# Metal tube variable-area flowmeter with dial and 4-20 mA output

## Who needs it and why
Process plants run hot, cloudy or hazardous water-based liquids upward through vertical DN100 pipes. Operators want the flow rate at the pipe, even when power is off. The control room wants the same figure.

## Goals
- Read 10 to 75 m³/h of water on a dial that needs no power.
- Show rate and total on a display, and send the rate over a two-wire 4-20 mA loop on 24 V.
- Lose no more than 25 kPa over the whole meter at 75 m³/h.
- Have no packing or sliding seal that could wear and leak.
- Let an electrician wire the loop on site without disturbing the calibrated reading.

## Must fit
- EN 1092-1 DN100 PN16 pipe flanges: 220 mm outside, eight 18 mm holes on a 180 mm circle, M16 bolts, 158 mm sealing face.
- The hole patterns of the two pipe flanges may stand at any angle to each other and to the aisle. The dial should face the aisle.
- M20 x 1.5 cable entry.

## Limits
- Length over the sealing faces: at most 600 mm.
- Mass: at most 30 kg, for two fitters.
- Pressure: 16 bar, with every meter proof-tested at 24 bar.
- Liquid -20 to 100 °C, air -20 to 50 °C, outdoors, IP65.
- Air in the line can throw a meter's moving parts against their stops at 2 m/s. The meter must survive this and keep its zero.

## Volume and making
- 2,000 a year, each calibrated in water.
- We are an instrument maker with machining, welding, sheet metal, finishing and electronics assembly. Suppliers offer castings, forgings, mouldings, pressings, rubber, springs and standard components.

# The design

## What lifts the float, and how heavy it must be

In a variable-area meter the liquid lifts a float until the ring gap around it is wide enough. The float's weight in water sets the pressure drop, and the drop sets the gap needed.

I choose a solid steel float of 4.4 kg, which displaces about 0.55 litre and so weighs 38 N in water. Its metering edge is 74 mm across and it slides on a 15.88 mm rod, so 38 N / 4,100 mm² gives 9.3 kPa. Water then passes the edge at √(2 × 9,300 / 1,000) = 4.3 m/s.

A hollow float of half that weight would lose less pressure. At 75 m³/h, though, it would need a bore of about 116 mm, even with a favourable flow coefficient of 1.1. The tube's bore is 112.65 mm, so the heavy float stays.

## A curve that the tube wall can't hold

The bore around the edge opens from 79 to 110 mm over 65 mm of lift, by an arc, a slight taper and another arc. The shape allows for two things: the flow coefficient is estimated to rise from 0.65 to 1.1 along the scale, and the pointer turns faster at the ends of travel than in the middle.

I could cut this curve straight into a thick inlet tube. With 120.65 mm outside and a 79 mm bore up to the curve, that tube weighs about 11 kg after cutting, against just under 4 kg for a thin tube with an insert. The meter would reach about 33 kg, over the limit. So the curve goes into a separate cone, 77 mm long, turned from 316 hollow bar with the whole metering wall cut in one pass.

The cone hangs in a bored seat, 12 mm below the upper end of the inlet tube, and is seal-welded at its rim. This is why the body is two tubes joined by a girth weld: in a single tube, the seat would lie over 200 mm inside. The room around the cone is open below, so it drains, and a 2 mm hole vents it near the top.

## Keeping the float off the wall

At rest the gap at the edge is only 2.5 mm, so the float needs guiding. Stems on the float, sliding in guides at the meter's ends, would project 60 mm into the customer's pipes over the 67 mm travel. Lengthening the meter to contain them makes it 664 mm, which is too long.

So the rod is fixed and the float slides on it, on two PPS bushes with 16 mm bores and 0.12 mm of nominal play. The rod is welded into the lower guide and plugs into the upper one, with 2 mm left for length errors. The stack comes to 544 mm.

## Stopping 4.4 kg

I allow for 2.5 m/s, which is 14 J. A 25 mm EPDM buffer at each end stops the float in an estimated 11 mm, with a peak of 3.3 kN.

Each guide is a wheel with three spokes, 12 mm wide and 12 mm thick. Each spoke takes 1.1 kN on a 34 mm lever, so 37,400 N mm / 288 mm³ gives 130 MPa, against a yield for 316 of about 205 MPa cold and 175 MPa at 100 °C. A spring ring in the end collar holds the guide, so the rod and float can be taken out for cleaning.

## Turning the dial to the aisle

Welded flanges would place the dial in 45° steps and force both pipe flanges to agree. I use loose flanges, 22 mm thick, that turn on the tube behind welded collars. They are captive, so they must be slid on before the girth weld.

The upper flange's nuts need room above the head. An M16 x 90 bolt, put in from the pipe's side, passes a 3 mm washer, a 20 mm pipe flange, a 2 mm gasket, the 18 mm collar and the 22 mm flange, and ends 25 mm below. A 514 mm body would leave only 2 mm there, and a nut in front would push the dial up to 20° aside. The measuring tube is therefore 30 mm longer, which leaves 32 mm, so the bolt ends 7 mm above the housing's ear.

A 30 mm sleeve under the upper guide holds the buffer down, so that the float needn't grow with the tube. A small steel stop on the tube keeps the loose flange from dropping onto the head.

## Reading through a closed wall

A shaft through the wall would need a sliding seal. Instead, a samarium-cobalt ring magnet in the float turns a small neodymium magnet outside. The tube is 316 and the housing aluminium, so neither screens the field. The small magnet sits on a 3 mm shaft in two miniature bearings and swings the pointer about 52° along the scale.

The float magnet is sealed under a welded cap, with both welds at least 30 mm away from it. It is magnetised only after welding.

A second magnet on the pointer hub passes the angle to a Hall sensor on the board, so dial and loop share one movement. The sensor, the processor and the loop terminal aren't in the model yet.

Two short spigots under the bearing seat fit reamed holes in the housing and place it within 0.03 mm. Its screws alone would leave 0.2 mm of play each way.

A slam throws the pointer too. Left free, it would swing into a dial screw or the cover above an estimated 1.3 m/s, and slip. Two rubber posts under the board therefore catch the hub's balance screw, 6° past the top of travel and 12° past the bottom. A jig with a reference magnet sets the hub on its shaft within 3°.

At 2 m/s the field turns at up to 42 rad/s, and the magnet chasing it at perhaps 84. The movement, of 1,150 g mm², then brings 4 mJ. A post that yields an estimated 4 N/mm takes this in 1.4 mm with 5.7 N, 9.1 mm from the shaft, and the needle stops about 6° short of the nearest dial screw. Of these 52 N mm the needle, with a fifth of the inertia, feels 11. It slips at 25.

## A dial made for one meter

A common printed dial would ignore the differences between cones and floats. Each dial is therefore engraved after its meter's water test. An open slot lets it slide in under the pointer, which already stands in place.

The dial's lower part is a separate plate with its own two screws. Once the cover is off, the electrician removes only that. At rest the pointer's tip stays about 2 mm above the seam.

## Heat and weather

The head hangs on two steel mounts only 14 mm wide, which pass little heat. The cover's O-ring is squeezed 17%. The window's is squeezed 20%, set by a threaded ring that stops on a shoulder. A lock screw, backed out into a notch in the rim, keeps the cover from turning.

## How the pieces are made

- **Flanges and collars:** 4,000 of each a year justify forged rings, turned and drilled. They need draft and machining stock.
- **Float, cap, rod, float stop and sleeve:** turned from 316 bar. The float's upper bush seat is reamed after the cap is welded on.
- **Guides, mounts and flange stop:** laser-cut from plate. The guides are then turned and the mounts tapped.
- **Housing and cover:** die-cast A380 with walls near 4 mm. Threads, seal faces and the bearing seat's holes are machined and masked from the powder coat.
- **Dial, terminal cover and pointer:** laser-cut aluminium sheet.
- **Bought:** magnets, bearings, bushes, spring rings, seals, the pointer's rubber posts, glass, display, gland and screws.

## Order of assembly

1. Weld a collar to each tube and the cone into the inlet tube. Slide on the flanges, then weld the girth seam, the mounts and the flange stop. Pressure-test the body.
2. Fit the rod from below with its guide, stop and buffer. Lower the float on, edge first, then fit the upper buffer, sleeve, guide and ring.
3. Build the head and screw it to the mounts. Test in water, engrave the dial, slide it in and set the pointer to zero.
4. Fit the terminal cover, then screw on the cover and lock it.

## Check against the brief

- **10 to 75 m³/h:** to be tested. The gap at rest passes about 6 m³/h. The widest gap, 5,200 mm², passes 75 if the coefficient reaches 0.93.
- **25 kPa:** to be tested. I estimate about 20 kPa, a good part of it in the two guides.
- **Dial without power, no sliding seal:** met, as magnets turn the pointer through the closed wall.
- **Display and loop:** to be tested. The loop current follows the board's regulator: 1% drift at 20 mA is 0.2 mA, or 1.25% of span, which the processor must correct. The board's circuit has to be designed first.
- **Wiring on site:** not shown yet. The terminal cover comes off with dial and pointer in place, but the terminal behind it must still be drawn and its access checked.
- **Pipe flange sizes and cable entry:** met, with 220 mm outside, eight 18 mm holes on 180 mm, 158 mm faces and an M20 x 1.5 thread.
- **Dial facing the aisle:** met, with M16 x 90 bolts put in from the pipe's side at the upper flange.
- **Length:** met, 544 mm against 600 mm.
- **Mass:** met, about 25 kg against 30 kg.
- **24 bar:** to be proven on every body. Hoop stress at the bored tube ends is 2.4 × 117.3 / (2 × 3.325) = 42 MPa.
- **Temperature:** to be tested. Display and outer magnets bear 80 °C, and I estimate that the head stays below that.
- **IP65:** to be tested.
- **2,000 a year, each calibrated in water:** every dial waits for its meter's water test. Whether the rig can keep up has to be worked out from the time per test.
- **2 m/s slam:** strength and zero hold by calculation, the needle feeling 11 N mm against the 25 at which it slips. Both are to be tested: the buffer force, also at -20 °C, where EPDM is stiffer, and a 2 m/s slam that must show that the needle doesn't slip by its own inertia when the posts catch the hub.

Two weak spots stay open. Between 21 and 53 mm of lift the gap grows only from 3,475 to 3,630 mm², so the middle of the scale leans on the estimated coefficient. If the first water tests don't bear it out, the cone's taper must be changed. Nothing prevents the float from being refitted upside down. Before release the rod needs a step, thinner above, and the two bushes and the upper buffer need bores to match, so that the float goes on only one way.

design.py (build123d, millimetres) builds the pieces and their assembly, and ends with product, the parts list, where each made piece names the folder of its shop programs. Its other words: bodies: what moves as one, the first standing still; joins: how the copies of a body hold; joints: a tree, each at 0 in the pose drawn; after: joints that move first; holds_by: the pair that keeps a setting, or hand, or load; flexible: thin and springy; stops: copies that meet at the end of a range; couples: gears, screws, belts and cables; cables: drawn only; order: each copy with the way it comes from, and how far; show: about six seconds of the product at work; comes_out: pulls right out; slack: loose by nature, but captive; part_of: the larger machine; yearly: how many are made in a year; spec: the ratings, loads, sizes and flows of such a product. Part 1 of 2:

FILE: design.py
"""Metal tube variable-area flowmeter, DN100 PN16, with a dial and a two-wire 4-20 mA transmitter."""
from math import atan2, cos, degrees, hypot, radians, sin, sqrt, tan

from build123d import *


# Loose flanges and their weld-neck collars: mating sizes of EN 1092-1 DN100 PN16, for eight M16 bolts; the bores suit the tube
LENGTH = 544
FLANGE_D, FLANGE_T, FLANGE_BORE = 220, 22, 124
BOLT_CIRCLE, BOLT_HOLE, BOLTS = 180, 18, 8
FLANGE_TURNS = (4.5, 24)
FILLET_ROOM = 5  # chamfer in the flange's bore that clears the collar's fillet
FLANGE_STOP_W, FLANGE_STOP_T, FLANGE_STOP_REACH, FLANGE_GAP = 14, 8, 68, 2  # keeps the loose upper flange off the housing, inside the ring of nuts
COLLAR_D, COLLAR_T = 158, 18
COLLAR_NECK, COLLAR_FILLET, COLLAR_BORE, LEDGE_T = 14, 3, 100, 3  # the neck's weld lies inside the flange
RECESS_D, RECESS_DEPTH = 112, 19  # seat of a guide
DOWEL_X, DOWEL_D, DOWEL_L, DOWEL_CLEAR = 53, 3, 10, 3.4  # a grooved pin keeps each guide from turning
SNAP_D, SNAP_T, SNAP_WIDTH, SNAP_GAP, SNAP_GROOVE = 114.6, 2.5, 4.5, 10, 2.7  # bore snap ring 112
EDGE, BREAK = 1, 0.5  # chamfers on large and on small turned pieces

# Tubes
TUBE_D = 120.65  # 4 3/4 inch tube
SEAM_Z, BEAD_W, BEAD_H = 286, 8, 0.8  # the girth weld
BEVEL = 2.5  # V for a butt weld through the whole wall, on a root face of 0.8
TUBE_WALL, END_BORE, END_BORE_L, RUN_OUT = 4, 114, 6, 25  # each end is bored to size, and runs out at this angle

# Metering cone. Its bore suits the float's sharp rim, whose flow coefficient rises from 0.65 on the first marks to 1.1 on the last
CONE_BORE = ((79, 1.2), (99.5, 21), (100.5, 53), (110, 66))  # (diameter, lift of the edge): an arc, a straight taper and an arc
THROAT_L, THROAT_FLARE, CONE_L, CONE_DEPTH = 8, 4, 77, 12  # it hangs in the inlet tube, this deep below the girth weld
CONE_D, CONE_RIM, CONE_WAIST_D, CONE_FOOT_D, CONE_FOOT, VENT_D = 113.9, 4, 106, 104, 17, 2

# Float: 4.4 kg, so 38 N under water, or 9.2 kPa on the area inside its edge
TRAVEL, SCALE_LIFT = 67, 65  # between the buffers, and to the end of the scale at 90 m3/h of water
FLOAT_EDGE_D, FLOAT_LAND, FLOAT_D, FLOAT_BORE, NOSE_D, NOSE_L = 74, 3, 60.3, 17.5, 36, 23
NOSE_ROOT_D = 56  # from here to the edge, a flat rim faces the flow
MAGNET, MAGNET_PLAY = (45, 25, 40), 0.2  # ring: outside, bore, length; and its bed of silicone
POCKET_D, SPIGOT_D, SPIGOT_L, STEM_D = 45.5, 45.4, 30, 24.8  # the cap's welds lie 30 from the magnet
BUSH_BORE, BUSH_D, BUSH_L, BUSH_RIM_D, BUSH_RIM = 16, 18, 12, 24, 1  # flanged plain bush ISO 3547, in an H7 seat

# The fixed rod that the float slides on, its guides and stops
ROD_D, PIN_D, ROD_PLAY = 15.88, 11.95, 2  # 5/8 inch ground rod; its upper pin has room for the body's length to stray
GUIDE_D, GUIDE_T, GUIDE_HOLE, GUIDE_HUB_D, GUIDE_RIM_BORE, SPOKES, SPOKE_W, GUIDE_FILLET = 111.8, 12, 12, 40, 102, 3, 12, 4
BUFFER_D, BUFFER_BORE, BUFFER_L = 35, 15.5, 25  # 70 Shore A: stops the float from 2.5 m/s in 11 mm, with 3.3 kN
STOP_D, STOP_T, STOP_BORE, STOP_CHAMFER = 36, 8, 16, 5
SLEEVE_L = 30  # the length that lifts the upper flange's nuts and bolt ends clear of the housing's ear

# Indicator: x to the right and y up from the dial's centre, heights (_H) from the housing's back toward the reader
DIAL_X, DIAL_Z = -13, 382
BACK_Y = -73
MOUNT_W, MOUNT_T, MOUNT_M, MOUNT_TAP = 14, 15.88, 5, 8.5  # narrow, so that little of the liquid's heat reaches the housing
MOUNT_DROP = 2.5  # the lower mount reaches past the housing's ear, so that steel stops the sliding flange
HOUSING_D, HOUSING_H, HOUSING_BORE, WALL = 131, 65, 121, 4
DRAFT, BORE_DRAFT, WALL_DRAFT, CORE_DRAFT, CAST_FILLET, STOCK = 0.75, 1.25, 2, 3, 0.8, 0.5
NECK_H, LAND_D, LAND_END_H, NECK_M, FINE = 41, 128.9, 50.5, 128, 1.5  # threads M128 and M122 x 1.5
RELIEF_W, RELIEF_DEPTH = 3, 1.2
CORD, SEAL_D, SEAL_H, SEAL_W = 2.5, 125, 44.5, 3.3  # groove that stretches an O-ring 123 x 2.5
EAR_W, EAR_REACH, EAR_T, HUMP_Y, HUMP_R = 32, 82, 9, 81, 9
SLOT_X, SLOT_Y, SLOT_PLAY, SLOT_W, SLOT_POCKET = 8, 73.5, 2, 5.5, 11
BLOCK_X, BLOCK_W = -92, 73
BLOCK_H, BLOCK_DRAFT = 37, 1.5
SLANT_X, SLANT_ANGLE = -76, 52  # the face that carries the nameplate falls away from the block's front
LOCK_AT, EARTH_AT, LOCK_M = (-66.5, 30.2), (-71.5, -31.5), 4
LOCK_BOSS_D, LOCK_BOSS_H, LOCK_TAP, LOCK_PITCH = 7.5, 21, 11.5, 0.7
GLAND_X, GLAND_M, GLAND_TAP, GLAND_CORE_D, GLAND_BOSS_D, GLAND_BOSS_H = -49, 20, 9, 17.6, 27, 14  # entry M20 x 1.5
BOSS_D, BOSS_H, BOSS_RIB, SMALL_M, SMALL_TAP = 7.5, 14, 3, 3, 7
POST_R, POST_ANGLES, SEAT_SCREW_Y = 53, (90, 210, 330, 230, 310), 16  # three posts carry the dial, two the terminal cover
PLATE_W, PLATE_L, PLATE_T, RIVET_D, RIVET_PITCH = 24, 70, 0.61, 1.6, (18, 64)
RIVET_DEPTH = 2.7

# Cover, with heights from its own back face
COVER_BACK_H, COVER_L = 42, 47
COVER_D, COVER_ROUND, RIM_D, RIM_T = 133, 5, 142, 4
WINDOW_D, WINDOW_FLARE = 96, 2
LUGS, LUG_IN, LUG_OUT, LUG_GAP, LUG_H, LUG_TURN, LUG_DRAFT = 8, 51, 60.5, 12, 4, 7.5, 12
MOUTH_D, MOUTH_L, LEAD_IN_D, LEAD_IN = 129.1, 9, 131.5, 2.6
NOTCHES, NOTCH_D, NOTCH_DEPTH = 8, 7.6, 2  # in the back of the rim, for the lock screw's head
RING_M, RING_T, RING_BORE, RING_HOLE, RING_HOLE_R = 122, 7.5, 104, 4, 56
GLASS_D, GLASS_T, GLASS_POCKET_D, LIP_Z = 118, 5, 118.6, 42.8
GLASS_GAP = 0.4  # the ring stops on a shoulder and holds the glass on its O-ring, clear of the lip
WINDOW_SEAL_D, WINDOW_SEAL_DEPTH = 102, 1.6  # O-ring 102 x 2.5 and its recess

# Pointer and its shaft
PIVOT_X = 38
SHAFT_D, SHAFT_H, SHAFT_L, SHAFT_CHAMFER = 3, 5.4, 48, 0.3  # ground to g5, so that it slides through the bearings
BEARING_D, BEARING_W, BEARING_RIM_D, BEARING_RIM, RACE_D = 10, 4, 11.5, 1, 5.2  # flanged bearing F623
SEAT_FLANGE_D, SEAT_FLANGE_T, SEAT_D, SEAT_L, SEAT_BORE, SMALL_CLEAR = 40, 3, 16, 30, 10.02, 3.4
PILOT_D, PILOT_L, PILOT_HOLE, PILOT_DEPTH = 4.95, 1, 5, 1.2  # spigots round the seat's screws, in reamed holes of the housing
FOLLOWER, SIGNAL, GLUE = (20, 10, 5), (12, 8, 3), 0.1  # ring magnets: outside, bore, thickness
HOLDER_D, HOLDER_T, HOLDER_BORE, NIB_D, NIB_L, END_PLAY = 12, 1.6, 3.03, 4.8, 1, 0.1
HUB_D, HUB_BODY_L, HUB_L, HUB_BORE, HUB_DEPTH, HUB_SCREW_Z = 12, 10, 25.4, 3.03, 9.5, 4.5
HUB_FLATS, HUB_FLATS_L, HUB_PIN_D, POINTER_HOLE = 6, 6, 5, 5.2  # a spanner holds the hub while its screw is tightened
WAVE_D, WAVE_T, WAVE_H = 7.8, 0.15, 0.5  # wave washer: the pointer slips at 25 N mm, and is twisted to zero by hand
POINTER_L, POINTER_EYE, POINTER_NECK, POINTER_W, POINTER_TIP, POINTER_T = 72, 9, 9, 2.6, 1.2, 0.46
READING = -10  # the pointer's angle above the horizontal

# Dial, board and display
DIAL_D, DIAL_T = 114, 1.21
OPENING_X, OPENING_W, OPENING_L, OPENING_R, PIVOT_SLOT = -2, 37, 26, 1, 12
SPLIT_Y, SPLIT_GAP = -31, 0.3  # the seam across the lower part, between dial and terminal cover
SCALE_R, LINE_W, TICK_SHORT, TICK_LONG, TICK_W, TICK_DEPTH, TICK_STEPS = 66, 0.15, 6, 10, 0.45, 0.3, 5
REST_MARK = -23.5  # float down
MARKS = (-21, -20.3, -15.5, -9.5, -0.5, 9, 15, 20.5, 24.5, 28)  # 9, 10, 20 to 90 m3/h on this meter; each dial is engraved from its meter's water test
BOARD_D, BOARD_T, SCREW_HOLE, BOARD_HUB_HOLE = 114, 1.6, 3.2, 14
CATCH_X, CATCH_Y, CATCH_D, CATCH_L, CATCH_STEM_D, CATCH_BARB = 4, 10, 6, 7, 4, 0.5  # rubber posts that catch the balance screw 36 degrees either way
WAY_Y, WAY_W, WAY_R = -41, 50, 3  # opening below the terminal, where fingers reach the cable
LONG_POST, SHORT_POST = 40, 12
LCD_W, LCD_L, LCD_T, LCD_PINS, LCD_PITCH, LCD_PIN_Y, LCD_HOLE = 44, 36, 11.4, 8, 2.54, 16, 1
TERMINAL_Y, TERMINAL_PITCH, KEY_X = -35.8, 3.5, 15  # loop terminal and set-up buttons, under the terminal cover

# Places that follow from the sizes
TUBE_END = COLLAR_T + COLLAR_NECK
INLET_L, MEASURING_L = SEAM_Z - TUBE_END, LENGTH - TUBE_END - SEAM_Z
LEDGE_Z = COLLAR_T - RECESS_DEPTH
SNAP_Z = LEDGE_Z + GUIDE_T
CONE_Z, CONE_SEAT = SEAM_Z - CONE_DEPTH - CONE_L, CONE_DEPTH + CONE_RIM
CONE_WAIST = CONE_L - CONE_RIM - (END_BORE - CONE_WAIST_D) / 2 / tan(radians(RUN_OUT))
VENT = Plane(Pos(-CONE_WAIST_D / 2, 0, CONE_WAIST) * Rot(0, -90 - RUN_OUT, 0) * Pos(VENT_D, 0))
REST_Z = CONE_Z + THROAT_L  # the float's edge, with no flow
LOWER_GUIDE_Z, UPPER_GUIDE_Z = RECESS_DEPTH - GUIDE_T, LENGTH - RECESS_DEPTH
LOWER_STOP, UPPER_STOP = REST_Z - NOSE_L - BUSH_RIM, UPPER_GUIDE_Z - SLEEVE_L - BUFFER_L
ROD_L = LENGTH - 2 * LOWER_GUIDE_Z
FLOAT_TOP = UPPER_STOP - TRAVEL - BUSH_RIM - REST_Z
MAGNET_Z = DIAL_Z - SCALE_LIFT / 2 - MAGNET[2] / 2 - REST_Z  # it passes the follower at half the scale
CAP_Z = MAGNET_Z - MAGNET_PLAY - SPIGOT_L
CAP_L, POCKET_L = FLOAT_TOP - CAP_Z, SPIGOT_L + MAGNET[2] + 2 * MAGNET_PLAY
SWEEP = MARKS[-1] - REST_MARK
RATIO = SWEEP / SCALE_LIFT
LIFT = (READING - REST_MARK) / RATIO
UPPER_FLANGE_Z = LENGTH - COLLAR_T - FLANGE_T - FLANGE_GAP  # it lies on its stop until the bolts lift it to its collar
BOARD_H = BOSS_H + LONG_POST
DIAL_H = BOARD_H + BOARD_T + SHORT_POST
HUB_H = BOSS_H + SEAT_L + BEARING_RIM + END_PLAY
SHOULDER_Z, POCKET_Z = HOUSING_H - COVER_BACK_H, LIP_Z - GLASS_GAP - GLASS_T
POSTS = [(POST_R * cos(radians(a)), POST_R * sin(radians(a))) for a in POST_ANGLES]
SEAT_SCREWS = [(PIVOT_X, side * SEAT_SCREW_Y) for side in (-1, 1)]
CATCHES = [(PIVOT_X + CATCH_X, side * CATCH_Y) for side in (-1, 1)]
LOCK_HOLES = [EARTH_AT, LOCK_AT]
LOCK_H = COVER_BACK_H + NOTCH_DEPTH - LOCK_M
LOCK_TURN = 360 * (LOCK_H - BLOCK_H) / LOCK_PITCH
HUB_TOP = HUB_L + POINTER_T + WAVE_H
RIVETS = [(i * RIVET_PITCH[0] / 2, j * RIVET_PITCH[1] / 2) for i in (-1, 1) for j in (-1, 1)]
LCD_HOLES = [(OPENING_X + (i - (LCD_PINS - 1) / 2) * LCD_PITCH, LCD_PIN_Y) for i in range(LCD_PINS)]
SLANT = Plane(Pos(SLANT_X, 0, BLOCK_H) * Rot(0, -SLANT_ANGLE, 0) * Pos(-PLATE_W / 2 - BREAK, 0))

UP, DOWN = (Align.CENTER, Align.CENTER, Align.MIN), (Align.CENTER, Align.CENTER, Align.MAX)


def ticks(marks):
    """The scale's (angle, length) for one meter's marks."""
    return [(REST_MARK, TICK_LONG), (marks[0], TICK_LONG), (marks[-1], TICK_LONG)] + [
        (a + (b - a) * i / TICK_STEPS, TICK_SHORT if i else TICK_LONG) for a, b in zip(marks[1:], marks[2:]) for i in range(TICK_STEPS)]


def circles(part, *places):
    """The circular edges at the given (diameter, z)."""
    return [e for e in part.edges().filter_by(GeomType.CIRCLE)
            if any(abs(2 * e.radius - d) < 0.01 and abs(e.arc_center.Z - z) < 0.01 for d, z in places)]


def inside_corners(part):
    """The edges at which two faces meet in a hollow corner."""
    normals = {}
    for face in part.faces():
        for edge in face.edges():
            normals.setdefault(edge, []).append(face.normal_at(edge @ 0.5))
    return [edge for edge, (a, *b) in normals.items() if b and a.dot(b[0]) < 0.95 and part.is_inside(edge @ 0.5 + (a - b[0]).normalized() * 0.05)]


def make_flange():
    """z = 0 is the face that bears on the collar."""
    with BuildPart() as flange:
        Cylinder(FLANGE_D / 2, FLANGE_T, align=UP)
        Hole(FLANGE_BORE / 2)
        chamfer(circles(flange, (FLANGE_D, 0), (FLANGE_D, FLANGE_T)), EDGE)
        chamfer(circles(flange, (FLANGE_BORE, FLANGE_T)), BREAK)
        chamfer(circles(flange, (FLANGE_BORE, 0)), FILLET_ROOM)
        with PolarLocations(BOLT_CIRCLE / 2, BOLTS):
            Hole(BOLT_HOLE / 2)
    return flange.part


def make_collar():
    """The flange bears on z = 0; the gasket lies on top."""
    with BuildPart() as collar:
        Cylinder(COLLAR_D / 2, COLLAR_T, align=UP)
        Cylinder(TUBE_D / 2, COLLAR_NECK, align=DOWN)
        with BuildSketch(Plane.XZ):  # end bore, ledge and recess
            under = LEDGE_Z - LEDGE_T
            Polygon((0, -COLLAR_NECK), (END_BORE / 2, -COLLAR_NECK), (END_BORE / 2, under - (END_BORE - COLLAR_BORE) / 2), (COLLAR_BORE / 2, under),
                    (COLLAR_BORE / 2, LEDGE_Z), (RECESS_D / 2, LEDGE_Z), (RECESS_D / 2, COLLAR_T), (0, COLLAR_T), align=None)
        revolve(axis=Axis.Z, mode=Mode.SUBTRACT)
        with Locations((0, 0, SNAP_Z)):
            Cylinder(SNAP_D / 2, SNAP_GROOVE, align=UP, mode=Mode.SUBTRACT)
        with Locations((DOWEL_X, 0, LEDGE_Z)):
            Cylinder(DOWEL_D / 2, COLLAR_NECK + LEDGE_Z, align=DOWN, mode=Mode.SUBTRACT)
        fillet(circles(collar, (TUBE_D, 0)), COLLAR_FILLET)
        chamfer(circles(collar, (TUBE_D, -COLLAR_NECK)), BEVEL)
        chamfer(circles(collar, (COLLAR_D, 0), (COLLAR_D, COLLAR_T), (RECESS_D, COLLAR_T)), BREAK)
    return collar.part


def tube(length, top_bore_l):
    bore = TUBE_D / 2 - TUBE_WALL
    run_out = (END_BORE / 2 - bore) / tan(radians(RUN_OUT))
    with BuildPart() as pipe:
        with BuildSketch(Plane.XZ):
            Polygon((END_BORE / 2, 0), (TUBE_D / 2, 0), (TUBE_D / 2, length), (END_BORE / 2, length), (END_BORE / 2, length - top_bore_l),
                    (bore, length - top_bore_l - run_out), (bore, END_BORE_L + run_out), (END_BORE / 2, END_BORE_L), align=None)
        revolve(axis=Axis.Z)
        chamfer(circles(pipe, (TUBE_D, 0), (TUBE_D, length)), BEVEL)
    return pipe.part


def make_inlet_tube():
    """Its upper end bore is the cone's seat."""
    return tube(INLET_L, CONE_SEAT)


def make_measuring_tube():
    return tube(MEASURING_L, END_BORE_L)


def cone_bore():
    """The metering wall's lower and upper arc, each from its end of the straight taper."""
    throat, low, high, mouth = [Vector(d / 2, THROAT_L + lift) for d, lift in CONE_BORE]
    return Edge.make_tangent_arc(low, low - high, throat), Edge.make_tangent_arc(high, high - low, mouth)


def make_cone():
    """A funnel, seal-welded at its rim. The room round it is open below, so that it drains, and is vented at the top."""
    with BuildPart() as cone:
        with BuildSketch(Plane.XZ):
            with BuildLine():
                lower, upper = cone_bore()
                add([lower, upper])
                Line(lower @ 0, upper @ 0)
                throat, mouth = lower @ 1, upper @ 1
                Polyline(throat, (throat.X, THROAT_FLARE), (throat.X + THROAT_FLARE, 0), (CONE_FOOT_D / 2, 0), (CONE_FOOT_D / 2, CONE_FOOT),
                         (CONE_WAIST_D / 2, CONE_WAIST), (END_BORE / 2, CONE_L - CONE_RIM), (END_BORE / 2, CONE_L), (mouth.X, CONE_L), mouth)
            make_face()
        revolve(axis=Axis.Z)
        Cylinder(CONE_D / 2, CONE_L, align=UP, mode=Mode.INTERSECT)
        with Locations(VENT):
            Hole(VENT_D / 2, CONE_RIM)
    return cone.part


def make_float():
    """z = 0 is the metering edge."""
    with BuildPart() as body:
        with BuildSketch(Plane.XZ):
            Polygon((0, -NOSE_L), (NOSE_D / 2, -NOSE_L), (NOSE_ROOT_D / 2, 0), (FLOAT_EDGE_D / 2, 0), (FLOAT_EDGE_D / 2, FLOAT_LAND),
                    (FLOAT_D / 2, FLOAT_LAND), (FLOAT_D / 2, CAP_Z), (SPIGOT_D / 2, CAP_Z), (SPIGOT_D / 2, CAP_Z + SPIGOT_L),
                    (STEM_D / 2, CAP_Z + SPIGOT_L), (STEM_D / 2, FLOAT_TOP), (0, FLOAT_TOP), align=None)
        revolve(axis=Axis.Z)
        chamfer(circles(body, (SPIGOT_D, CAP_Z + SPIGOT_L)), BREAK)
        Hole(FLOAT_BORE / 2)
        with Locations((0, 0, -NOSE_L), (0, 0, FLOAT_TOP - BUSH_L)):
            Cylinder(BUSH_D / 2, BUSH_L, align=UP, mode=Mode.SUBTRACT)
    return body.part


def make_float_cap():
    """A cup over the magnet, seal-welded to the float's shoulder at z = 0 and to the end of its stem."""
    with BuildPart() as cap:
        Cylinder(FLOAT_D / 2, CAP_L, align=UP)
        chamfer(circles(cap, (FLOAT_D, CAP_L)), 2 * EDGE)
        Hole(MAGNET[1] / 2)
        Cylinder(POCKET_D / 2, POCKET_L, align=UP, mode=Mode.SUBTRACT)
    return cap.part


def make_guide_rod():
    with BuildPart() as rod:
        Cylinder(PIN_D / 2, ROD_L, align=UP)
        with Locations((0, 0, GUIDE_T)):
            Cylinder(ROD_D / 2, ROD_L - 2 * GUIDE_T - ROD_PLAY, align=UP)
        chamfer(circles(rod, (PIN_D, 0), (PIN_D, ROD_L), (ROD_D, ROD_L - GUIDE_T - ROD_PLAY)), EDGE)
    return rod.part


def guide_windows():
    with BuildSketch() as windows:
        Circle(GUIDE_RIM_BORE / 2)
        Circle(GUIDE_HUB_D / 2, mode=Mode.SUBTRACT)
        with PolarLocations(0, SPOKES):
            Rectangle(GUIDE_D, SPOKE_W, align=(Align.MIN, Align.CENTER), mode=Mode.SUBTRACT)
        fillet(windows.vertices(), GUIDE_FILLET)
    return windows.sketch


def make_guide():
    """A spoked wheel that centres the rod in a collar and takes the float's blow."""
    with BuildPart() as guide:
        Cylinder(GUIDE_D / 2, GUIDE_T, align=UP)
        chamfer(guide.edges().filter_by(GeomType.CIRCLE), BREAK)
        extrude(guide_windows(), amount=GUIDE_T, mode=Mode.SUBTRACT)
        Hole(GUIDE_HOLE / 2)
        with Locations((DOWEL_X, 0)):
            Hole(DOWEL_CLEAR / 2)
    return guide.part


def make_float_stop():
    """The lower buffer lies on z = 0."""
    with BuildPart() as stop:
        Cylinder(STOP_D / 2, STOP_T, align=DOWN)
        chamfer(circles(stop, (STOP_D, -STOP_T)), STOP_CHAMFER)
        Hole(STOP_BORE / 2)
    return stop.part

def make_stop_sleeve():
    """It holds the upper buffer at its height below the guide."""
    with BuildPart() as sleeve:
        Cylinder(STOP_D / 2, SLEEVE_L, align=UP)
        chamfer(circles(sleeve, (STOP_D, 0), (STOP_D, SLEEVE_L)), BREAK)
        Hole(STOP_BORE / 2)
    return sleeve.part


def make_buffer():
    return make_ring(BUFFER_D, BUFFER_BORE, BUFFER_L)


def make_mount():
    """A saddle about the tube's axis; z = 0 is its screw."""
    with BuildPart() as mount:
        with BuildSketch(Plane.XY.offset(-MOUNT_DROP)):
            with Locations((SLOT_X, 0)):
                Rectangle(MOUNT_W, -BACK_Y, align=(Align.CENTER, Align.MAX))
            Circle(TUBE_D / 2, mode=Mode.SUBTRACT)
        extrude(amount=MOUNT_T / 2, both=True)
        with Locations(Plane.XZ.offset(-BACK_Y)), Locations((SLOT_X, 0)):
            Hole(MOUNT_M / 2, MOUNT_TAP)
    return mount.part


def make_flange_stop():
    """A small saddle on the tube, on which the upper flange lies until it is bolted."""
    with BuildPart() as stop:
        with BuildSketch():
            Rectangle(FLANGE_STOP_W, FLANGE_STOP_REACH, align=(Align.CENTER, Align.MAX))
            Circle(TUBE_D / 2, mode=Mode.SUBTRACT)
        extrude(amount=FLANGE_STOP_T)
    return stop.part


def block_pocket():
    """The room that cores out the side block from behind."""
    with BuildPart() as pocket:
        with BuildSketch():
            with Locations((BLOCK_X + WALL, 0)):
                RectangleRounded(-BLOCK_X / 2, BLOCK_W - 2 * WALL, WALL, align=(Align.MIN, Align.CENTER))
        extrude(amount=BLOCK_H - WALL, taper=WALL_DRAFT)
        split(bisect_by=SLANT.offset(-WALL), keep=Keep.BOTTOM)
        with BuildSketch():
            Circle(HOUSING_BORE / 2 + WALL - EDGE)
        extrude(amount=BLOCK_H, taper=-WALL_DRAFT, mode=Mode.SUBTRACT)
        with BuildSketch(Plane.XY.offset(LOCK_BOSS_H)), Locations(*LOCK_HOLES):
            Circle(LOCK_BOSS_D / 2)
        extrude(amount=BLOCK_H - LOCK_BOSS_H, taper=-CORE_DRAFT, mode=Mode.SUBTRACT)
    return pocket.part


def cable_way():
    """The cored entry, straight through its boss into the cup."""
    with BuildPart() as way:
        with BuildSketch(), Locations((GLAND_X, 0)):
            Circle(GLAND_CORE_D / 2)
        extrude(amount=GLAND_BOSS_H, taper=CORE_DRAFT)
    return way.part

def housing_casting():
    with BuildPart() as casting:
        with BuildSketch(), Locations((BLOCK_X, 0)):  # side block
            RectangleRounded(-BLOCK_X, BLOCK_W, 1.5 * EDGE, align=(Align.MIN, Align.CENTER))
        extrude(amount=BLOCK_H, taper=BLOCK_DRAFT)
        split(bisect_by=SLANT, keep=Keep.BOTTOM)
        with BuildSketch(), Locations((-DIAL_X, 0)):  # ears
            RectangleRounded(EAR_W, 2 * EAR_REACH, EDGE)
        extrude(amount=EAR_T, taper=WALL_DRAFT)
        with BuildSketch() as hump:
            with Locations((-DIAL_X, HUMP_Y + HUMP_R * sqrt(2))):
                Triangle(a=EAR_W - WALL, B=45, C=45, align=(Align.CENTER, Align.MAX))
            fillet(hump.vertices().sort_by(Axis.Y)[-1], HUMP_R)
        extrude(amount=EAR_T, taper=WALL_DRAFT)
        with BuildSketch():  # cup
            Circle(HOUSING_D / 2)
        extrude(amount=HOUSING_H + STOCK, taper=DRAFT)
        with BuildSketch(Plane.XY.offset(HOUSING_H + STOCK)):
            Circle(HOUSING_BORE / 2)
        extrude(amount=WALL - HOUSING_H - STOCK, taper=BORE_DRAFT, mode=Mode.SUBTRACT)
        with BuildSketch(Plane.XY.offset(BOSS_H)):  # bosses, those of the posts tied to the wall
            with Locations(*POSTS, *SEAT_SCREWS):
                Circle(BOSS_D / 2)
            with Locations(*[Rot(0, 0, a) * Pos(POST_R, 0) for a in POST_ANGLES]):
                Rectangle(BOSS_D, BOSS_RIB, align=(Align.MIN, Align.CENTER))
        extrude(amount=WALL - BOSS_H, taper=-CORE_DRAFT)
        with BuildSketch(), Locations((GLAND_X, 0)):
            Circle(GLAND_BOSS_D / 2)
        extrude(amount=GLAND_BOSS_H, taper=CORE_DRAFT)
        for height, width, depth in ((EAR_T, SLOT_POCKET, EAR_T - WALL), (WALL, SLOT_W, WALL)):  # sunk slots in the ears
            with BuildSketch(Plane.XY.offset(height - depth)):
                with Locations((-DIAL_X, 0)), GridLocations(2 * SLOT_X, 2 * SLOT_Y, 2, 2):
                    SlotCenterToCenter(SLOT_PLAY, width, rotation=90)
            extrude(amount=depth, taper=-CORE_DRAFT, mode=Mode.SUBTRACT)
        add([block_pocket(), cable_way()], mode=Mode.SUBTRACT)
        fillet(inside_corners(casting.part), CAST_FILLET)
    return casting.part


def make_housing():
    with BuildPart() as housing:
        add(housing_casting())
        with BuildSketch(Plane.XZ):  # neck: seal land with its groove, relief, thread
            land, thread, root = LAND_D / 2, NECK_M / 2, NECK_M / 2 - RELIEF_DEPTH
            Polygon((HOUSING_D / 2, NECK_H), (land, NECK_H), (land, SEAL_H), (SEAL_D / 2, SEAL_H), (SEAL_D / 2, SEAL_H + SEAL_W), (land, SEAL_H + SEAL_W),
                    (land, LAND_END_H), (root, LAND_END_H), (root, LAND_END_H + RELIEF_W), (thread, LAND_END_H + RELIEF_W), (thread, HOUSING_H - EDGE),
                    (thread - EDGE, HOUSING_H), (0, HOUSING_H), (0, HOUSING_H + EDGE), (HOUSING_D / 2, HOUSING_H + EDGE), align=None)
        revolve(axis=Axis.Z, mode=Mode.SUBTRACT)
        with Locations(*[(x, y, BOSS_H) for x, y in SEAT_SCREWS]):
            Cylinder(PILOT_HOLE / 2, PILOT_DEPTH, align=DOWN, mode=Mode.SUBTRACT)
        with Locations(*[(x, y, BOSS_H) for x, y in POSTS + SEAT_SCREWS]):
            Cylinder(SMALL_M / 2, SMALL_TAP, align=DOWN, mode=Mode.SUBTRACT)
        with Locations(*[(x, y, BLOCK_H) for x, y in LOCK_HOLES]):
            Cylinder(LOCK_M / 2, LOCK_TAP, align=DOWN, mode=Mode.SUBTRACT)
        with Locations((-DIAL_X, HUMP_Y)):
            Hole(LOCK_M / 2)
        with Locations((GLAND_X, 0)):
            Cylinder(GLAND_M / 2, GLAND_TAP, align=UP, mode=Mode.SUBTRACT)
        with Locations(SLANT), Locations(*RIVETS):
            Cylinder(RIVET_D / 2, RIVET_DEPTH, align=DOWN, mode=Mode.SUBTRACT)
    return housing.part


def lock_notches():
    with BuildPart() as notches:
        with BuildSketch(Plane.XY.offset(NOTCH_DEPTH)), PolarLocations(hypot(*LOCK_AT), NOTCHES, degrees(atan2(LOCK_AT[1], LOCK_AT[0]))):
            Circle(NOTCH_D / 2)
        extrude(amount=-NOTCH_DEPTH - STOCK, taper=-CORE_DRAFT)
    return notches.part


def cover_shell(rim_d=RIM_D, back=0):
    """The cover's outside, with its lugs, notches and window."""
    with BuildPart() as lug:
        with BuildSketch(Plane.XY.offset(COVER_L)) as arc:
            Circle(LUG_OUT)
            Circle(LUG_IN, mode=Mode.SUBTRACT)
            with PolarLocations(0, LUGS, 180 / LUGS):
                Rectangle(COVER_D, LUG_GAP, align=(Align.MIN, Align.CENTER), mode=Mode.SUBTRACT)
        extrude(arc.sketch.faces().sort_by(Axis.X)[-1], amount=LUG_H, taper=LUG_DRAFT)
        fillet(lug.edges().group_by(Axis.Z)[-1] + lug.edges().group_by(Axis.Z)[1], EDGE)
    with BuildPart() as shell:
        with BuildSketch(Plane.XZ) as section:
            skirt = COVER_D / 2 + (COVER_L - RIM_T) * tan(radians(CORE_DRAFT))
            Polygon((WINDOW_D / 2, back), (rim_d / 2, back), (rim_d / 2 - (rim_d - RIM_D) / 4, RIM_T), (skirt, RIM_T), (COVER_D / 2, COVER_L),
                    (WINDOW_D / 2 + WINDOW_FLARE, COVER_L), (WINDOW_D / 2, COVER_L - WINDOW_FLARE), align=None)
            fillet(section.vertices().group_by(Axis.Y)[-1].sort_by(Axis.X)[-1], COVER_ROUND)
        revolve(axis=Axis.Z)
        with PolarLocations(0, LUGS, LUG_TURN):
            add(lug.part)
        fillet(inside_corners(shell.part), CAST_FILLET)
        add(lock_notches(), mode=Mode.SUBTRACT)
    return shell.part


def make_cover():
    with BuildPart() as cover:
        add(cover_shell())
        with BuildSketch(Plane.XZ):  # seal bore, the housing's thread, the ring's thread, the glass's pocket, the O-ring's recess
            neck, ring, recess = NECK_M / 2, RING_M / 2, WINDOW_SEAL_D / 2 + CORD
            Polygon((0, 0), (LEAD_IN_D / 2, 0), (MOUTH_D / 2, LEAD_IN), (MOUTH_D / 2, MOUTH_L), (neck, MOUTH_L), (neck, SHOULDER_Z - RELIEF_W),
                    (neck + BREAK / 2, SHOULDER_Z - RELIEF_W), (neck + BREAK / 2, SHOULDER_Z), (ring, SHOULDER_Z), (ring, POCKET_Z - RELIEF_W),
                    (ring + BREAK / 2, POCKET_Z - RELIEF_W), (ring + BREAK / 2, POCKET_Z), (GLASS_POCKET_D / 2, POCKET_Z), (GLASS_POCKET_D / 2, LIP_Z),
                    (recess, LIP_Z), (recess, LIP_Z + WINDOW_SEAL_DEPTH), (0, LIP_Z + WINDOW_SEAL_DEPTH), align=None)
        revolve(axis=Axis.Z, mode=Mode.SUBTRACT)
    return cover.part


def make_window_ring():
    with BuildPart() as ring:
        Cylinder(RING_M / 2, RING_T, align=UP)
        Hole(RING_BORE / 2)
        chamfer(circles(ring, (RING_M, RING_T)), EDGE)
        with PolarLocations(RING_HOLE_R, 2):  # for a pin spanner
            Hole(RING_HOLE / 2)
    return ring.part


def make_bearing_seat():
    with BuildPart() as seat:
        Cylinder(SEAT_FLANGE_D / 2, SEAT_FLANGE_T, align=UP)
        Cylinder(SEAT_D / 2, SEAT_L, align=UP)
        chamfer(circles(seat, (SEAT_D, SEAT_L), (SEAT_FLANGE_D, SEAT_FLANGE_T)), BREAK)
        Hole(SEAT_BORE / 2)
        with GridLocations(0, 2 * SEAT_SCREW_Y, 1, 2):
            Cylinder(PILOT_D / 2, PILOT_L, align=DOWN)
            Hole(SMALL_CLEAR / 2)
    return seat.part


def make_shaft():
    with BuildPart() as shaft:
        Cylinder(SHAFT_D / 2, SHAFT_L, align=UP)
        chamfer(shaft.edges().filter_by(GeomType.CIRCLE), SHAFT_CHAMFER)
    return shaft.part


def make_magnet_holder():
    with BuildPart() as holder:
        Cylinder((FOLLOWER[1] - GLUE) / 2, FOLLOWER[2], align=UP)
        with Locations((0, 0, FOLLOWER[2])):
            Cylinder(HOLDER_D / 2, HOLDER_T, align=UP)
            Cylinder(NIB_D / 2, HOLDER_T + NIB_L, align=UP)  # touches the inner ring only
        Hole(HOLDER_BORE / 2)
    return holder.part


def make_pointer_hub():
    """Limit collar, seat of the signal magnet and carrier of the pointer, whose screw tightens on the end of the pin."""
    with BuildPart() as hub:
        Cylinder(NIB_D / 2, NIB_L, align=UP)
        with Locations((0, 0, NIB_L)):
            Cylinder(HUB_D / 2, HUB_BODY_L - NIB_L, align=UP)
            Cylinder((SIGNAL[1] - GLUE) / 2, HUB_L - NIB_L, align=UP)
            Cylinder(HUB_PIN_D / 2, HUB_TOP - NIB_L, align=UP)
        Cylinder(HUB_BORE / 2, HUB_DEPTH, align=UP, mode=Mode.SUBTRACT)
        with Locations((0, 0, HUB_L)), GridLocations(0, HUB_FLATS + HUB_D, 1, 2):
            Box(HUB_D, HUB_D, HUB_FLATS_L, align=DOWN, mode=Mode.SUBTRACT)
        with Locations((0, 0, HUB_TOP)):
            Cylinder(SMALL_M / 2, SMALL_TAP, align=DOWN, mode=Mode.SUBTRACT)
        with Locations(Plane.YZ), Locations((0, HUB_SCREW_Z)):
            Cylinder(SMALL_M / 2, HUB_D, align=UP, mode=Mode.SUBTRACT)
    return hub.part


def make_pointer():
    with BuildPart() as pointer:
        with BuildSketch():
            with BuildLine():
                root = Vector(-POINTER_EYE / 2, 0).rotate(Axis.Z, -60)
                needle = Polyline(root, (-POINTER_NECK, POINTER_W / 2), (-POINTER_L, POINTER_TIP / 2), (-POINTER_L, -POINTER_TIP / 2),
                                  (-POINTER_NECK, -POINTER_W / 2), (root.X, -root.Y))
                ThreePointArc(needle @ 1, (POINTER_EYE / 2, 0), root)
            make_face()
            Circle(POINTER_HOLE / 2, mode=Mode.SUBTRACT)
        extrude(amount=POINTER_T)
    return pointer.part


def dial_disc():
    with BuildSketch() as disc:
        Circle(DIAL_D / 2)
        with Locations(*POSTS):
            Circle(SCREW_HOLE / 2, mode=Mode.SUBTRACT)
    return disc.sketch


def make_dial():
    with BuildPart() as dial:
        with BuildSketch():
            add(dial_disc())
            split(bisect_by=Plane.XZ.offset(-SPLIT_Y), keep=Keep.BOTTOM)
            with Locations((OPENING_X, 0)):
                RectangleRounded(OPENING_W, OPENING_L, OPENING_R, mode=Mode.SUBTRACT)
            with Locations((PIVOT_X - PIVOT_SLOT / 2, 0)):  # open, so that the dial slides in under the pointer after the water test
                SlotOverall(DIAL_D, PIVOT_SLOT, align=(Align.MIN, Align.CENTER), mode=Mode.SUBTRACT)
        extrude(amount=DIAL_T)
        with BuildSketch(Plane.XY.offset(DIAL_T)):  # the scale and its base line
            for angle, length in ticks(MARKS):
                with Locations(Pos(PIVOT_X, 0) * Rot(0, 0, 180 - angle) * Pos(SCALE_R, 0)):
                    Rectangle(length, TICK_W, align=(Align.MIN, Align.CENTER))
            SlotArc(CenterArc((PIVOT_X, 0), SCALE_R, 180 - MARKS[-1], SWEEP, mode=Mode.PRIVATE), LINE_W)
        extrude(amount=-TICK_DEPTH, mode=Mode.SUBTRACT)
    return dial.part


def make_terminal_cover():
    """It comes off by its own two screws, clear of the pointer's sweep, so that the loop is wired with dial and pointer in place."""
    with BuildPart() as plate:
        with BuildSketch():
            add(dial_disc())
            split(bisect_by=Plane.XZ.offset(SPLIT_GAP - SPLIT_Y), keep=Keep.TOP)
        extrude(amount=DIAL_T)
    return plate.part


def make_nameplate():
    with BuildPart() as plate:
        with BuildSketch():
            RectangleRounded(PLATE_W, PLATE_L, EDGE)
            with Locations(*RIVETS):
                Circle((RIVET_D + 0.3) / 2, mode=Mode.SUBTRACT)
        extrude(amount=PLATE_T)
    return plate.part


def make_board():
    with BuildPart() as board:
        with BuildSketch():
            Circle(BOARD_D / 2)
            with Locations((0, WAY_Y)):
                RectangleRounded(WAY_W, BOARD_D, WAY_R, align=(Align.CENTER, Align.MAX), mode=Mode.SUBTRACT)
            for places, d in ((POSTS, SCREW_HOLE), ([(PIVOT_X, 0)], BOARD_HUB_HOLE), (LCD_HOLES, LCD_HOLE), (CATCHES, CATCH_STEM_D)):
                with Locations(*places):
                    Circle(d / 2, mode=Mode.SUBTRACT)
        extrude(amount=BOARD_T)
    return board.part


# Bought parts

def make_ring(outside, bore, thickness):
    """A washer or ring magnet; without a bore, a pin or the glass."""
    with BuildPart() as ring:
        Cylinder(outside / 2, thickness, align=UP)
        if bore:
            Hole(bore / 2)
    return ring.part


def make_o_ring(bore):
    with BuildPart() as ring:
        Torus((bore + CORD) / 2, CORD / 2)
    return ring.part


def make_weld_insert():
    """The girth weld's filler metal, as it is once fused: it fills the V and stands as the bead."""
    with BuildPart() as bead:
        with BuildSketch(Plane.XZ):
            with BuildLine():
                r = TUBE_D / 2
                vee = Polyline((r, -BEAD_W / 2), (r, -BEVEL), (r - BEVEL, 0), (r, BEVEL), (r, BEAD_W / 2))
                ThreePointArc(vee @ 1, (r + BEAD_H, 0), vee @ 0)
            make_face()
        revolve(axis=Axis.Z)
    return bead.part


def make_guide_bush():
    """The flange stands on z = 0."""
    with BuildPart() as bush:
        Cylinder(BUSH_RIM_D / 2, BUSH_RIM, align=UP)
        Cylinder(BUSH_D / 2, BUSH_L - BUSH_RIM, align=DOWN)
        chamfer(circles(bush, (BUSH_D, BUSH_RIM - BUSH_L)), BREAK)
        Hole(BUSH_BORE / 2)
    return bush.part


def make_wave_washer():
    """Three waves, at its working height."""
    wave = (WAVE_H - WAVE_T) / 2
    rims = [Edge.make_spline([(d / 2 * cos(a), d / 2 * sin(a), wave + wave * cos(3 * a)) for a in map(radians, range(0, 360, 10))], periodic=True)
            for d in (POINTER_HOLE, WAVE_D)]
    with BuildPart() as washer:
        extrude(Face.make_surface_from_curves(*rims), amount=WAVE_T, dir=(0, 0, 1))
    return washer.part


def make_snap_ring():
    with BuildPart() as ring:
        add(make_ring(SNAP_D, SNAP_D - 2 * SNAP_WIDTH, SNAP_T))
        Box(SNAP_D, SNAP_GAP, SNAP_D, align=(Align.MAX, Align.CENTER, Align.CENTER), mode=Mode.SUBTRACT)
    return ring.part


def make_cap_screw(m, length):
    head, key = {3: (5.5, 2.5), 4: (7, 3), 5: (8.5, 4)}[m]
    with BuildPart() as screw:
        Cylinder(head / 2, m, align=UP)
        chamfer(circles(screw, (head, m)), m / 12)
        Cylinder(m / 2, length, align=DOWN)
        with BuildSketch(Plane.XY.offset(m)):
            RegularPolygon(key / 2, 6, major_radius=False)
        extrude(amount=-0.55 * m, mode=Mode.SUBTRACT)
    return screw.part


def make_pan_screw(m, length):
    head, height = {3: (5.6, 2.4), 4: (8, 3.1)}[m]
    with BuildPart() as screw:
        Cylinder(head / 2, height, align=UP)
        fillet(circles(screw, (head, height)), 0.55 * height)
        Cylinder(m / 2, length, align=DOWN)
        with Locations((0, 0, height)), PolarLocations(0, 2, 0, 180):
            Box(m, m / 5, height / 2, align=DOWN, mode=Mode.SUBTRACT)
    return screw.part


def make_rivet():
    with BuildPart() as rivet:
        Cylinder(1.4, 1.2, align=UP)
        fillet(circles(rivet, (2.8, 1.2)), 1.1)
        Cylinder(RIVET_D / 2, 3, align=DOWN)
    return rivet.part


def make_standoff(length):
    with BuildPart() as post:
        with BuildSketch():
            RegularPolygon(5.5 / 2, 6, major_radius=False, rotation=30)
        extrude(amount=length)
        Cylinder(SMALL_M / 2, 6, align=DOWN)
        with Locations((0, 0, length)):
            Cylinder(SMALL_M / 2, 6, align=DOWN, mode=Mode.SUBTRACT)
    return post.part


def make_pointer_buffer():
    """The board's underside lies on z = 0."""
    with BuildPart() as post:
        Cylinder(CATCH_D / 2, CATCH_L, align=DOWN)
        Cylinder(CATCH_STEM_D / 2, BOARD_T, align=UP)
        with Locations((0, 0, BOARD_T)):
            Cylinder(CATCH_STEM_D / 2 + CATCH_BARB, 2 * CATCH_BARB, align=UP)
    return post.part


def make_outer_ring():
    """The flange stands on z = 0."""
    with BuildPart() as ring:
        Cylinder(BEARING_RIM_D / 2, BEARING_RIM, align=UP)
        Cylinder(BEARING_D / 2, BEARING_W - BEARING_RIM, align=DOWN)
        Hole(RACE_D / 2 + 0.05)
    return ring.part


def make_display():
    with BuildPart() as display:
        with Locations((OPENING_X, 0)):
            Box(LCD_W, LCD_L, LCD_T, align=UP)
        with Locations(*LCD_HOLES):
            Cylinder(0.45, 3, align=DOWN)
    return display.part


def make_gland():
    with BuildPart() as gland:
        Cylinder(GLAND_M / 2, 7, align=DOWN)
        Cylinder(11.5, 24, align=UP)
        fillet(circles(gland, (23, 24)), 4)
        for z, height in ((0, 5.8), (6.8, 8.6)):  # body and dome nut
            with BuildSketch(Plane.XY.offset(z)):
                RegularPolygon(12, 6, major_radius=False)
            extrude(amount=height)
        Hole(4)  # its seal, closed on the cable
    return gland.part


INDICATOR = Location(Plane.XZ.shift_origin((DIAL_X, 0, DIAL_Z)).offset(-BACK_Y))
PIVOT = INDICATOR * Pos(PIVOT_X, 0) * Rot(0, 0, -READING)
COVER = INDICATOR * Pos(0, 0, COVER_BACK_H)

FLOAT = Pos(0, 0, REST_Z + LIFT)
FLIP = Rot(180, 0, 0)
ENDS = (Pos(0, 0, COLLAR_T) * FLIP, Pos(0, 0, LENGTH - COLLAR_T))

if __name__ == "__main__":
    flange, collar, guide, bush, buffer, mount = make_flange(), make_collar(), make_guide(), make_guide_bush(), make_buffer(), make_mount()
    outer_ring, inner_ring = make_outer_ring(), make_ring(RACE_D, SHAFT_D, BEARING_W)
    assembly = Compound(children=[
        Pos(0, 0, CONE_Z) * make_cone(),  # Metering cone-1
        Pos(0, 0, TUBE_END) * make_inlet_tube(),  # Inlet tube-1
        Pos(0, 0, SEAM_Z) * make_measuring_tube(),  # Measuring tube-1
        Pos(0, 0, SEAM_Z) * make_weld_insert(),  # Weld insert-1
        *[end * collar for end in ENDS],  # Collar
        Pos(0, 0, COLLAR_T) * Rot(0, 0, FLANGE_TURNS[0]) * flange,  # Flange-1
        Pos(0, 0, UPPER_FLANGE_Z + FLANGE_T) * Rot(0, 0, FLANGE_TURNS[1]) * FLIP * flange,  # Flange-2
        Pos(0, 0, UPPER_FLANGE_Z - FLANGE_STOP_T) * make_flange_stop(),  # Flange stop-1
        *[Pos(0, 0, DIAL_Z + side * SLOT_Y) * mount for side in (-1, 1)],  # Mount
        *[end * Pos(DOWEL_X, 0, LEDGE_Z - DOWEL_L / 2) * make_ring(DOWEL_D, 0, DOWEL_L) for end in ENDS],  # Guide pin
        *[Pos(0, 0, z) * guide for z in (LOWER_GUIDE_Z, UPPER_GUIDE_Z)],  # Guide
        *[end * Pos(0, 0, SNAP_Z) * make_snap_ring() for end in ENDS],  # Snap ring
        Pos(0, 0, LOWER_GUIDE_Z) * make_guide_rod(),  # Guide rod-1
        Pos(0, 0, LOWER_STOP - BUFFER_L) * make_float_stop(),  # Float stop-1
        *[Pos(0, 0, z) * buffer for z in (LOWER_STOP - BUFFER_L, UPPER_STOP)],  # Buffer
        Pos(0, 0, UPPER_STOP + BUFFER_L) * make_stop_sleeve(),  # Stop sleeve-1
        FLOAT * make_float(),  # Float-1

        FLOAT * Pos(0, 0, MAGNET_Z) * make_ring(*MAGNET),  # Float magnet-1
        FLOAT * Pos(0, 0, CAP_Z) * make_float_cap(),  # Float cap-1
        FLOAT * Pos(0, 0, -NOSE_L) * FLIP * bush,  # Guide bush-1
        FLOAT * Pos(0, 0, FLOAT_TOP) * bush,  # Guide bush-2
        INDICATOR * make_housing(),  # Housing-1
        *[INDICATOR * Pos(SLOT_X - DIAL_X, side * SLOT_Y, WALL) * make_ring(10, 5.3, 1) for side in (-1, 1)],  # Mount washer
        *[INDICATOR * Pos(SLOT_X - DIAL_X, side * SLOT_Y, WALL + 1) * make_cap_screw(MOUNT_M, 12) for side in (-1, 1)],  # Mount screw
        INDICATOR * Pos(-DIAL_X, HUMP_Y, EAR_T) * make_cap_screw(LOCK_M, 8),  # Bonding screw-1
        INDICATOR * Pos(*EARTH_AT, BLOCK_H) * make_pan_screw(LOCK_M, 10),  # Earth screw-1
        INDICATOR * Pos(*LOCK_AT, LOCK_H) * make_cap_screw(LOCK_M, 10),  # Lock screw-1
        INDICATOR * Pos(GLAND_X, 0) * FLIP * make_gland(),  # Cable gland-1
        INDICATOR * SLANT.location * make_nameplate(),  # Nameplate-1
        *[INDICATOR * SLANT.location * Pos(x, y, PLATE_T) * make_rivet() for x, y in RIVETS],  # Drive rivet
        INDICATOR * Pos(PIVOT_X, 0, BOSS_H) * make_bearing_seat(),  # Bearing seat-1
        *[INDICATOR * Pos(x, y, BOSS_H + SEAT_FLANGE_T) * make_cap_screw(SMALL_M, 8) for x, y in SEAT_SCREWS],  # Seat screw
        PIVOT * Pos(0, 0, BOSS_H) * FLIP * outer_ring,  # Bearing outer ring-1
        PIVOT * Pos(0, 0, BOSS_H + SEAT_L) * outer_ring,  # Bearing outer ring-2
        *[PIVOT * Pos(0, 0, h) * inner_ring for h in (BOSS_H - BEARING_RIM, BOSS_H + SEAT_L + BEARING_RIM - BEARING_W)],  # Bearing inner ring
        PIVOT * Pos(0, 0, SHAFT_H) * make_shaft(),  # Shaft-1
        PIVOT * Pos(0, 0, SHAFT_H) * make_magnet_holder(),  # Magnet holder-1
        PIVOT * Pos(0, 0, SHAFT_H) * make_ring(*FOLLOWER),  # Follower magnet-1
        PIVOT * Pos(0, 0, HUB_H) * make_pointer_hub(),  # Pointer hub-1
        PIVOT * Pos(SHAFT_D / 2 + 6, 0, HUB_H + HUB_SCREW_Z) * Rot(0, 90, 0) * make_cap_screw(SMALL_M, 6),  # Balance screw-1
        PIVOT * Pos(0, 0, HUB_H + HUB_BODY_L) * make_ring(*SIGNAL),  # Signal magnet-1
        PIVOT * Pos(0, 0, HUB_H + HUB_L) * make_pointer(),  # Pointer-1
        PIVOT * Pos(0, 0, HUB_H + HUB_L + POINTER_T) * make_wave_washer(),  # Wave washer-1
        PIVOT * Pos(0, 0, HUB_H + HUB_TOP) * make_ring(7, 3.2, 0.5),  # Pointer washer-1
        PIVOT * Pos(0, 0, HUB_H + HUB_TOP + 0.5) * make_pan_screw(SMALL_M, 6),  # Pointer screw-1
        *[INDICATOR * Pos(x, y, BOSS_H) * make_standoff(LONG_POST) for x, y in POSTS],  # Long standoff
        INDICATOR * Pos(0, 0, BOARD_H) * make_board(),  # Board-1
        *[INDICATOR * Pos(x, y, BOARD_H) * make_pointer_buffer() for x, y in CATCHES],  # Pointer buffer
        INDICATOR * Pos(0, 0, BOARD_H + BOARD_T) * make_display(),  # Display-1
        *[INDICATOR * Pos(x, y, BOARD_H + BOARD_T) * make_standoff(SHORT_POST) for x, y in POSTS],  # Short standoff
        INDICATOR * Pos(0, 0, DIAL_H) * make_dial(),  # Dial-1
        INDICATOR * Pos(0, 0, DIAL_H) * make_terminal_cover(),  # Terminal cover-1
        *[INDICATOR * Pos(x, y, DIAL_H + DIAL_T) * make_pan_screw(SMALL_M, 6) for x, y in POSTS],  # Dial screw
        INDICATOR * Pos(0, 0, SEAL_H + SEAL_W / 2) * make_o_ring(SEAL_D),  # Cover seal-1
        COVER * make_cover(),  # Cover-1
        COVER * Pos(0, 0, LIP_Z + (WINDOW_SEAL_DEPTH - GLASS_GAP) / 2) * make_o_ring(WINDOW_SEAL_D),  # Window seal-1
        COVER * Pos(0, 0, POCKET_Z) * make_ring(GLASS_D, 0, GLASS_T),  # Window-1
        COVER * Pos(0, 0, POCKET_Z - RING_T) * make_window_ring(),  # Window ring-1
    ])


def made(folder, material, finish, **more):
    return {"folder": folder, "material": material, "finish": finish, **more}


def thread(male, d, pitch, start, end):
    return {"male": male, "d": d, "pitch": pitch, "from": [0, 0, start], "to": [0, 0, end]}


def standoff(length, grams):
    return {"bought": f"male-female hexagon standoff M3 x {length} + 6, 5.5 across flats, brass", "material": "brass", "finish": "brass", "grams": grams,
            "threads": [thread(True, SMALL_M, 0.5, -0.75, -6), thread(False, SMALL_M, 0.5, length, length - 6)]}


def screw(name):
    return {"bought": name, "material": "stainless steel", "finish": "stainless steel"}


def copies(name, count):
    return [f"{name}-{i + 1}" for i in range(count)]


def put(names, way, travel):
    return {"put": names if isinstance(names, list) else [names], "from": list(way), "travel": travel}


def inside(x, y, height):
    return list((INDICATOR * Pos(x, y, height)).position)


STEEL, SATIN = "stainless steel 316", "stainless steel"
BEARING = {"bought": "flanged ball bearing F623ZZ 3 x 10 x 4, stainless, oiled for low torque", "material": "stainless steel", "finish": SATIN}
ABOVE, BELOW, FRONT, BEHIND = (0, 0, 1), (0, 0, -1), (0, -1, 0), (0, 1, 0)
OFF_SLANT, TAIL = Plane(INDICATOR * SLANT.location).z_dir, Plane(PIVOT).x_dir

product = {
    "name": "Metal tube variable-area flowmeter DN100 PN16",
    "yearly": 2000,
    "pieces": {
        "Flange": made("flange", STEEL, SATIN),
        "Collar": made("collar", STEEL, SATIN),
        "Inlet tube": made("inlet_tube", STEEL, SATIN),
        "Measuring tube": made("measuring_tube", STEEL, SATIN),
        "Metering cone": made("cone", STEEL, SATIN),
        "Mount": made("mount", STEEL, SATIN),
        "Guide": made("guide", STEEL, SATIN),
        "Float": made("float", STEEL, SATIN),
        "Float cap": made("float_cap", STEEL, SATIN),
        "Guide rod": made("guide_rod", STEEL, SATIN),
        "Float stop": made("float_stop", STEEL, SATIN),
        "Stop sleeve": made("stop_sleeve", STEEL, SATIN),
        "Flange stop": made("flange_stop", STEEL, SATIN),
        "Buffer": made("buffer", "rubber EPDM", "black rubber"),
        "Housing": made("housing", "aluminium A380", "#a9a5a3 paint", threads=[thread(True, NECK_M, FINE, LAND_END_H + RELIEF_W, HOUSING_H - EDGE)]),
        "Cover": made("cover", "aluminium A380", "#0862cc paint", threads=[thread(False, NECK_M, FINE, MOUTH_L, SHOULDER_Z - RELIEF_W),
                                                                          thread(False, RING_M, FINE, SHOULDER_Z, POCKET_Z - RELIEF_W)]),
        "Window ring": made("window_ring", "aluminium 6061-T6", "aluminium", threads=[thread(True, RING_M, FINE, 0, RING_T)]),
        "Bearing seat": made("bearing_seat", "aluminium 6061-T6", "aluminium"),
        "Shaft": made("shaft", "stainless steel 303", SATIN),
        "Magnet holder": made("magnet_holder", "brass C360", "brass"),
        "Pointer hub": made("pointer_hub", "brass C360", "brass"),
        "Pointer": made("pointer", "aluminium 5052-H32", "#e8323c paint"),
        "Dial": made("dial", "aluminium 5052-H32", "#dcdfd8 anodised aluminium", inside="black paint"),  # the ticks are filled with paint
        "Terminal cover": made("terminal_cover", "aluminium 5052-H32", "#dcdfd8 anodised aluminium"),
        "Nameplate": made("nameplate", "aluminium 5052-H32", "#c99580 anodised aluminium"),
        "Board": made("board", "FR4", "black"),
        "Weld insert": {"bought": "consumable weld insert ring, filler 316L, AWS A5.30", "material": STEEL, "finish": SATIN, "grams": 32},
        "Snap ring": {"bought": "bore snap ring SB 112 x 2.5, stainless 316", "material": STEEL, "finish": SATIN, "grams": 30, "flexible": True},
        "Guide pin": {"bought": "grooved pin 3 x 10, stainless 316, ISO 8740", "material": STEEL, "finish": SATIN, "grams": 0.6},
        "Float magnet": {"bought": "samarium-cobalt ring magnet 45 x 25 x 40, for 300 C", "material": "samarium-cobalt magnet", "finish": "dark steel", "grams": 370},
        "Guide bush": {"bought": "flanged plain bush 16 x 18 x 12, flange 24, PPS for use under water", "material": "PPS", "finish": "dark grey plastic", "grams": 1.4},
        "Wave washer": {"bought": "wave spring washer 7.8 x 5.2 x 0.15, 15 N", "material": "stainless spring steel 301", "finish": SATIN, "grams": 0.03, "flexible": True},
        "Follower magnet": {"bought": "ring magnet 20 x 10 x 5, magnetised across, neodymium", "material": "neodymium magnet", "finish": "nickel", "grams": 8.8},
        "Signal magnet": {"bought": "ring magnet 12 x 8 x 3, magnetised across, neodymium", "material": "neodymium magnet", "finish": "nickel", "grams": 1.4},
        "Bearing outer ring": {**BEARING, "grams": 1.4},
        "Bearing inner ring": {**BEARING, "grams": 0.4},
        "Window": {"bought": "toughened glass disc 118 x 5", "material": "glass", "finish": "clear", "grams": 137},
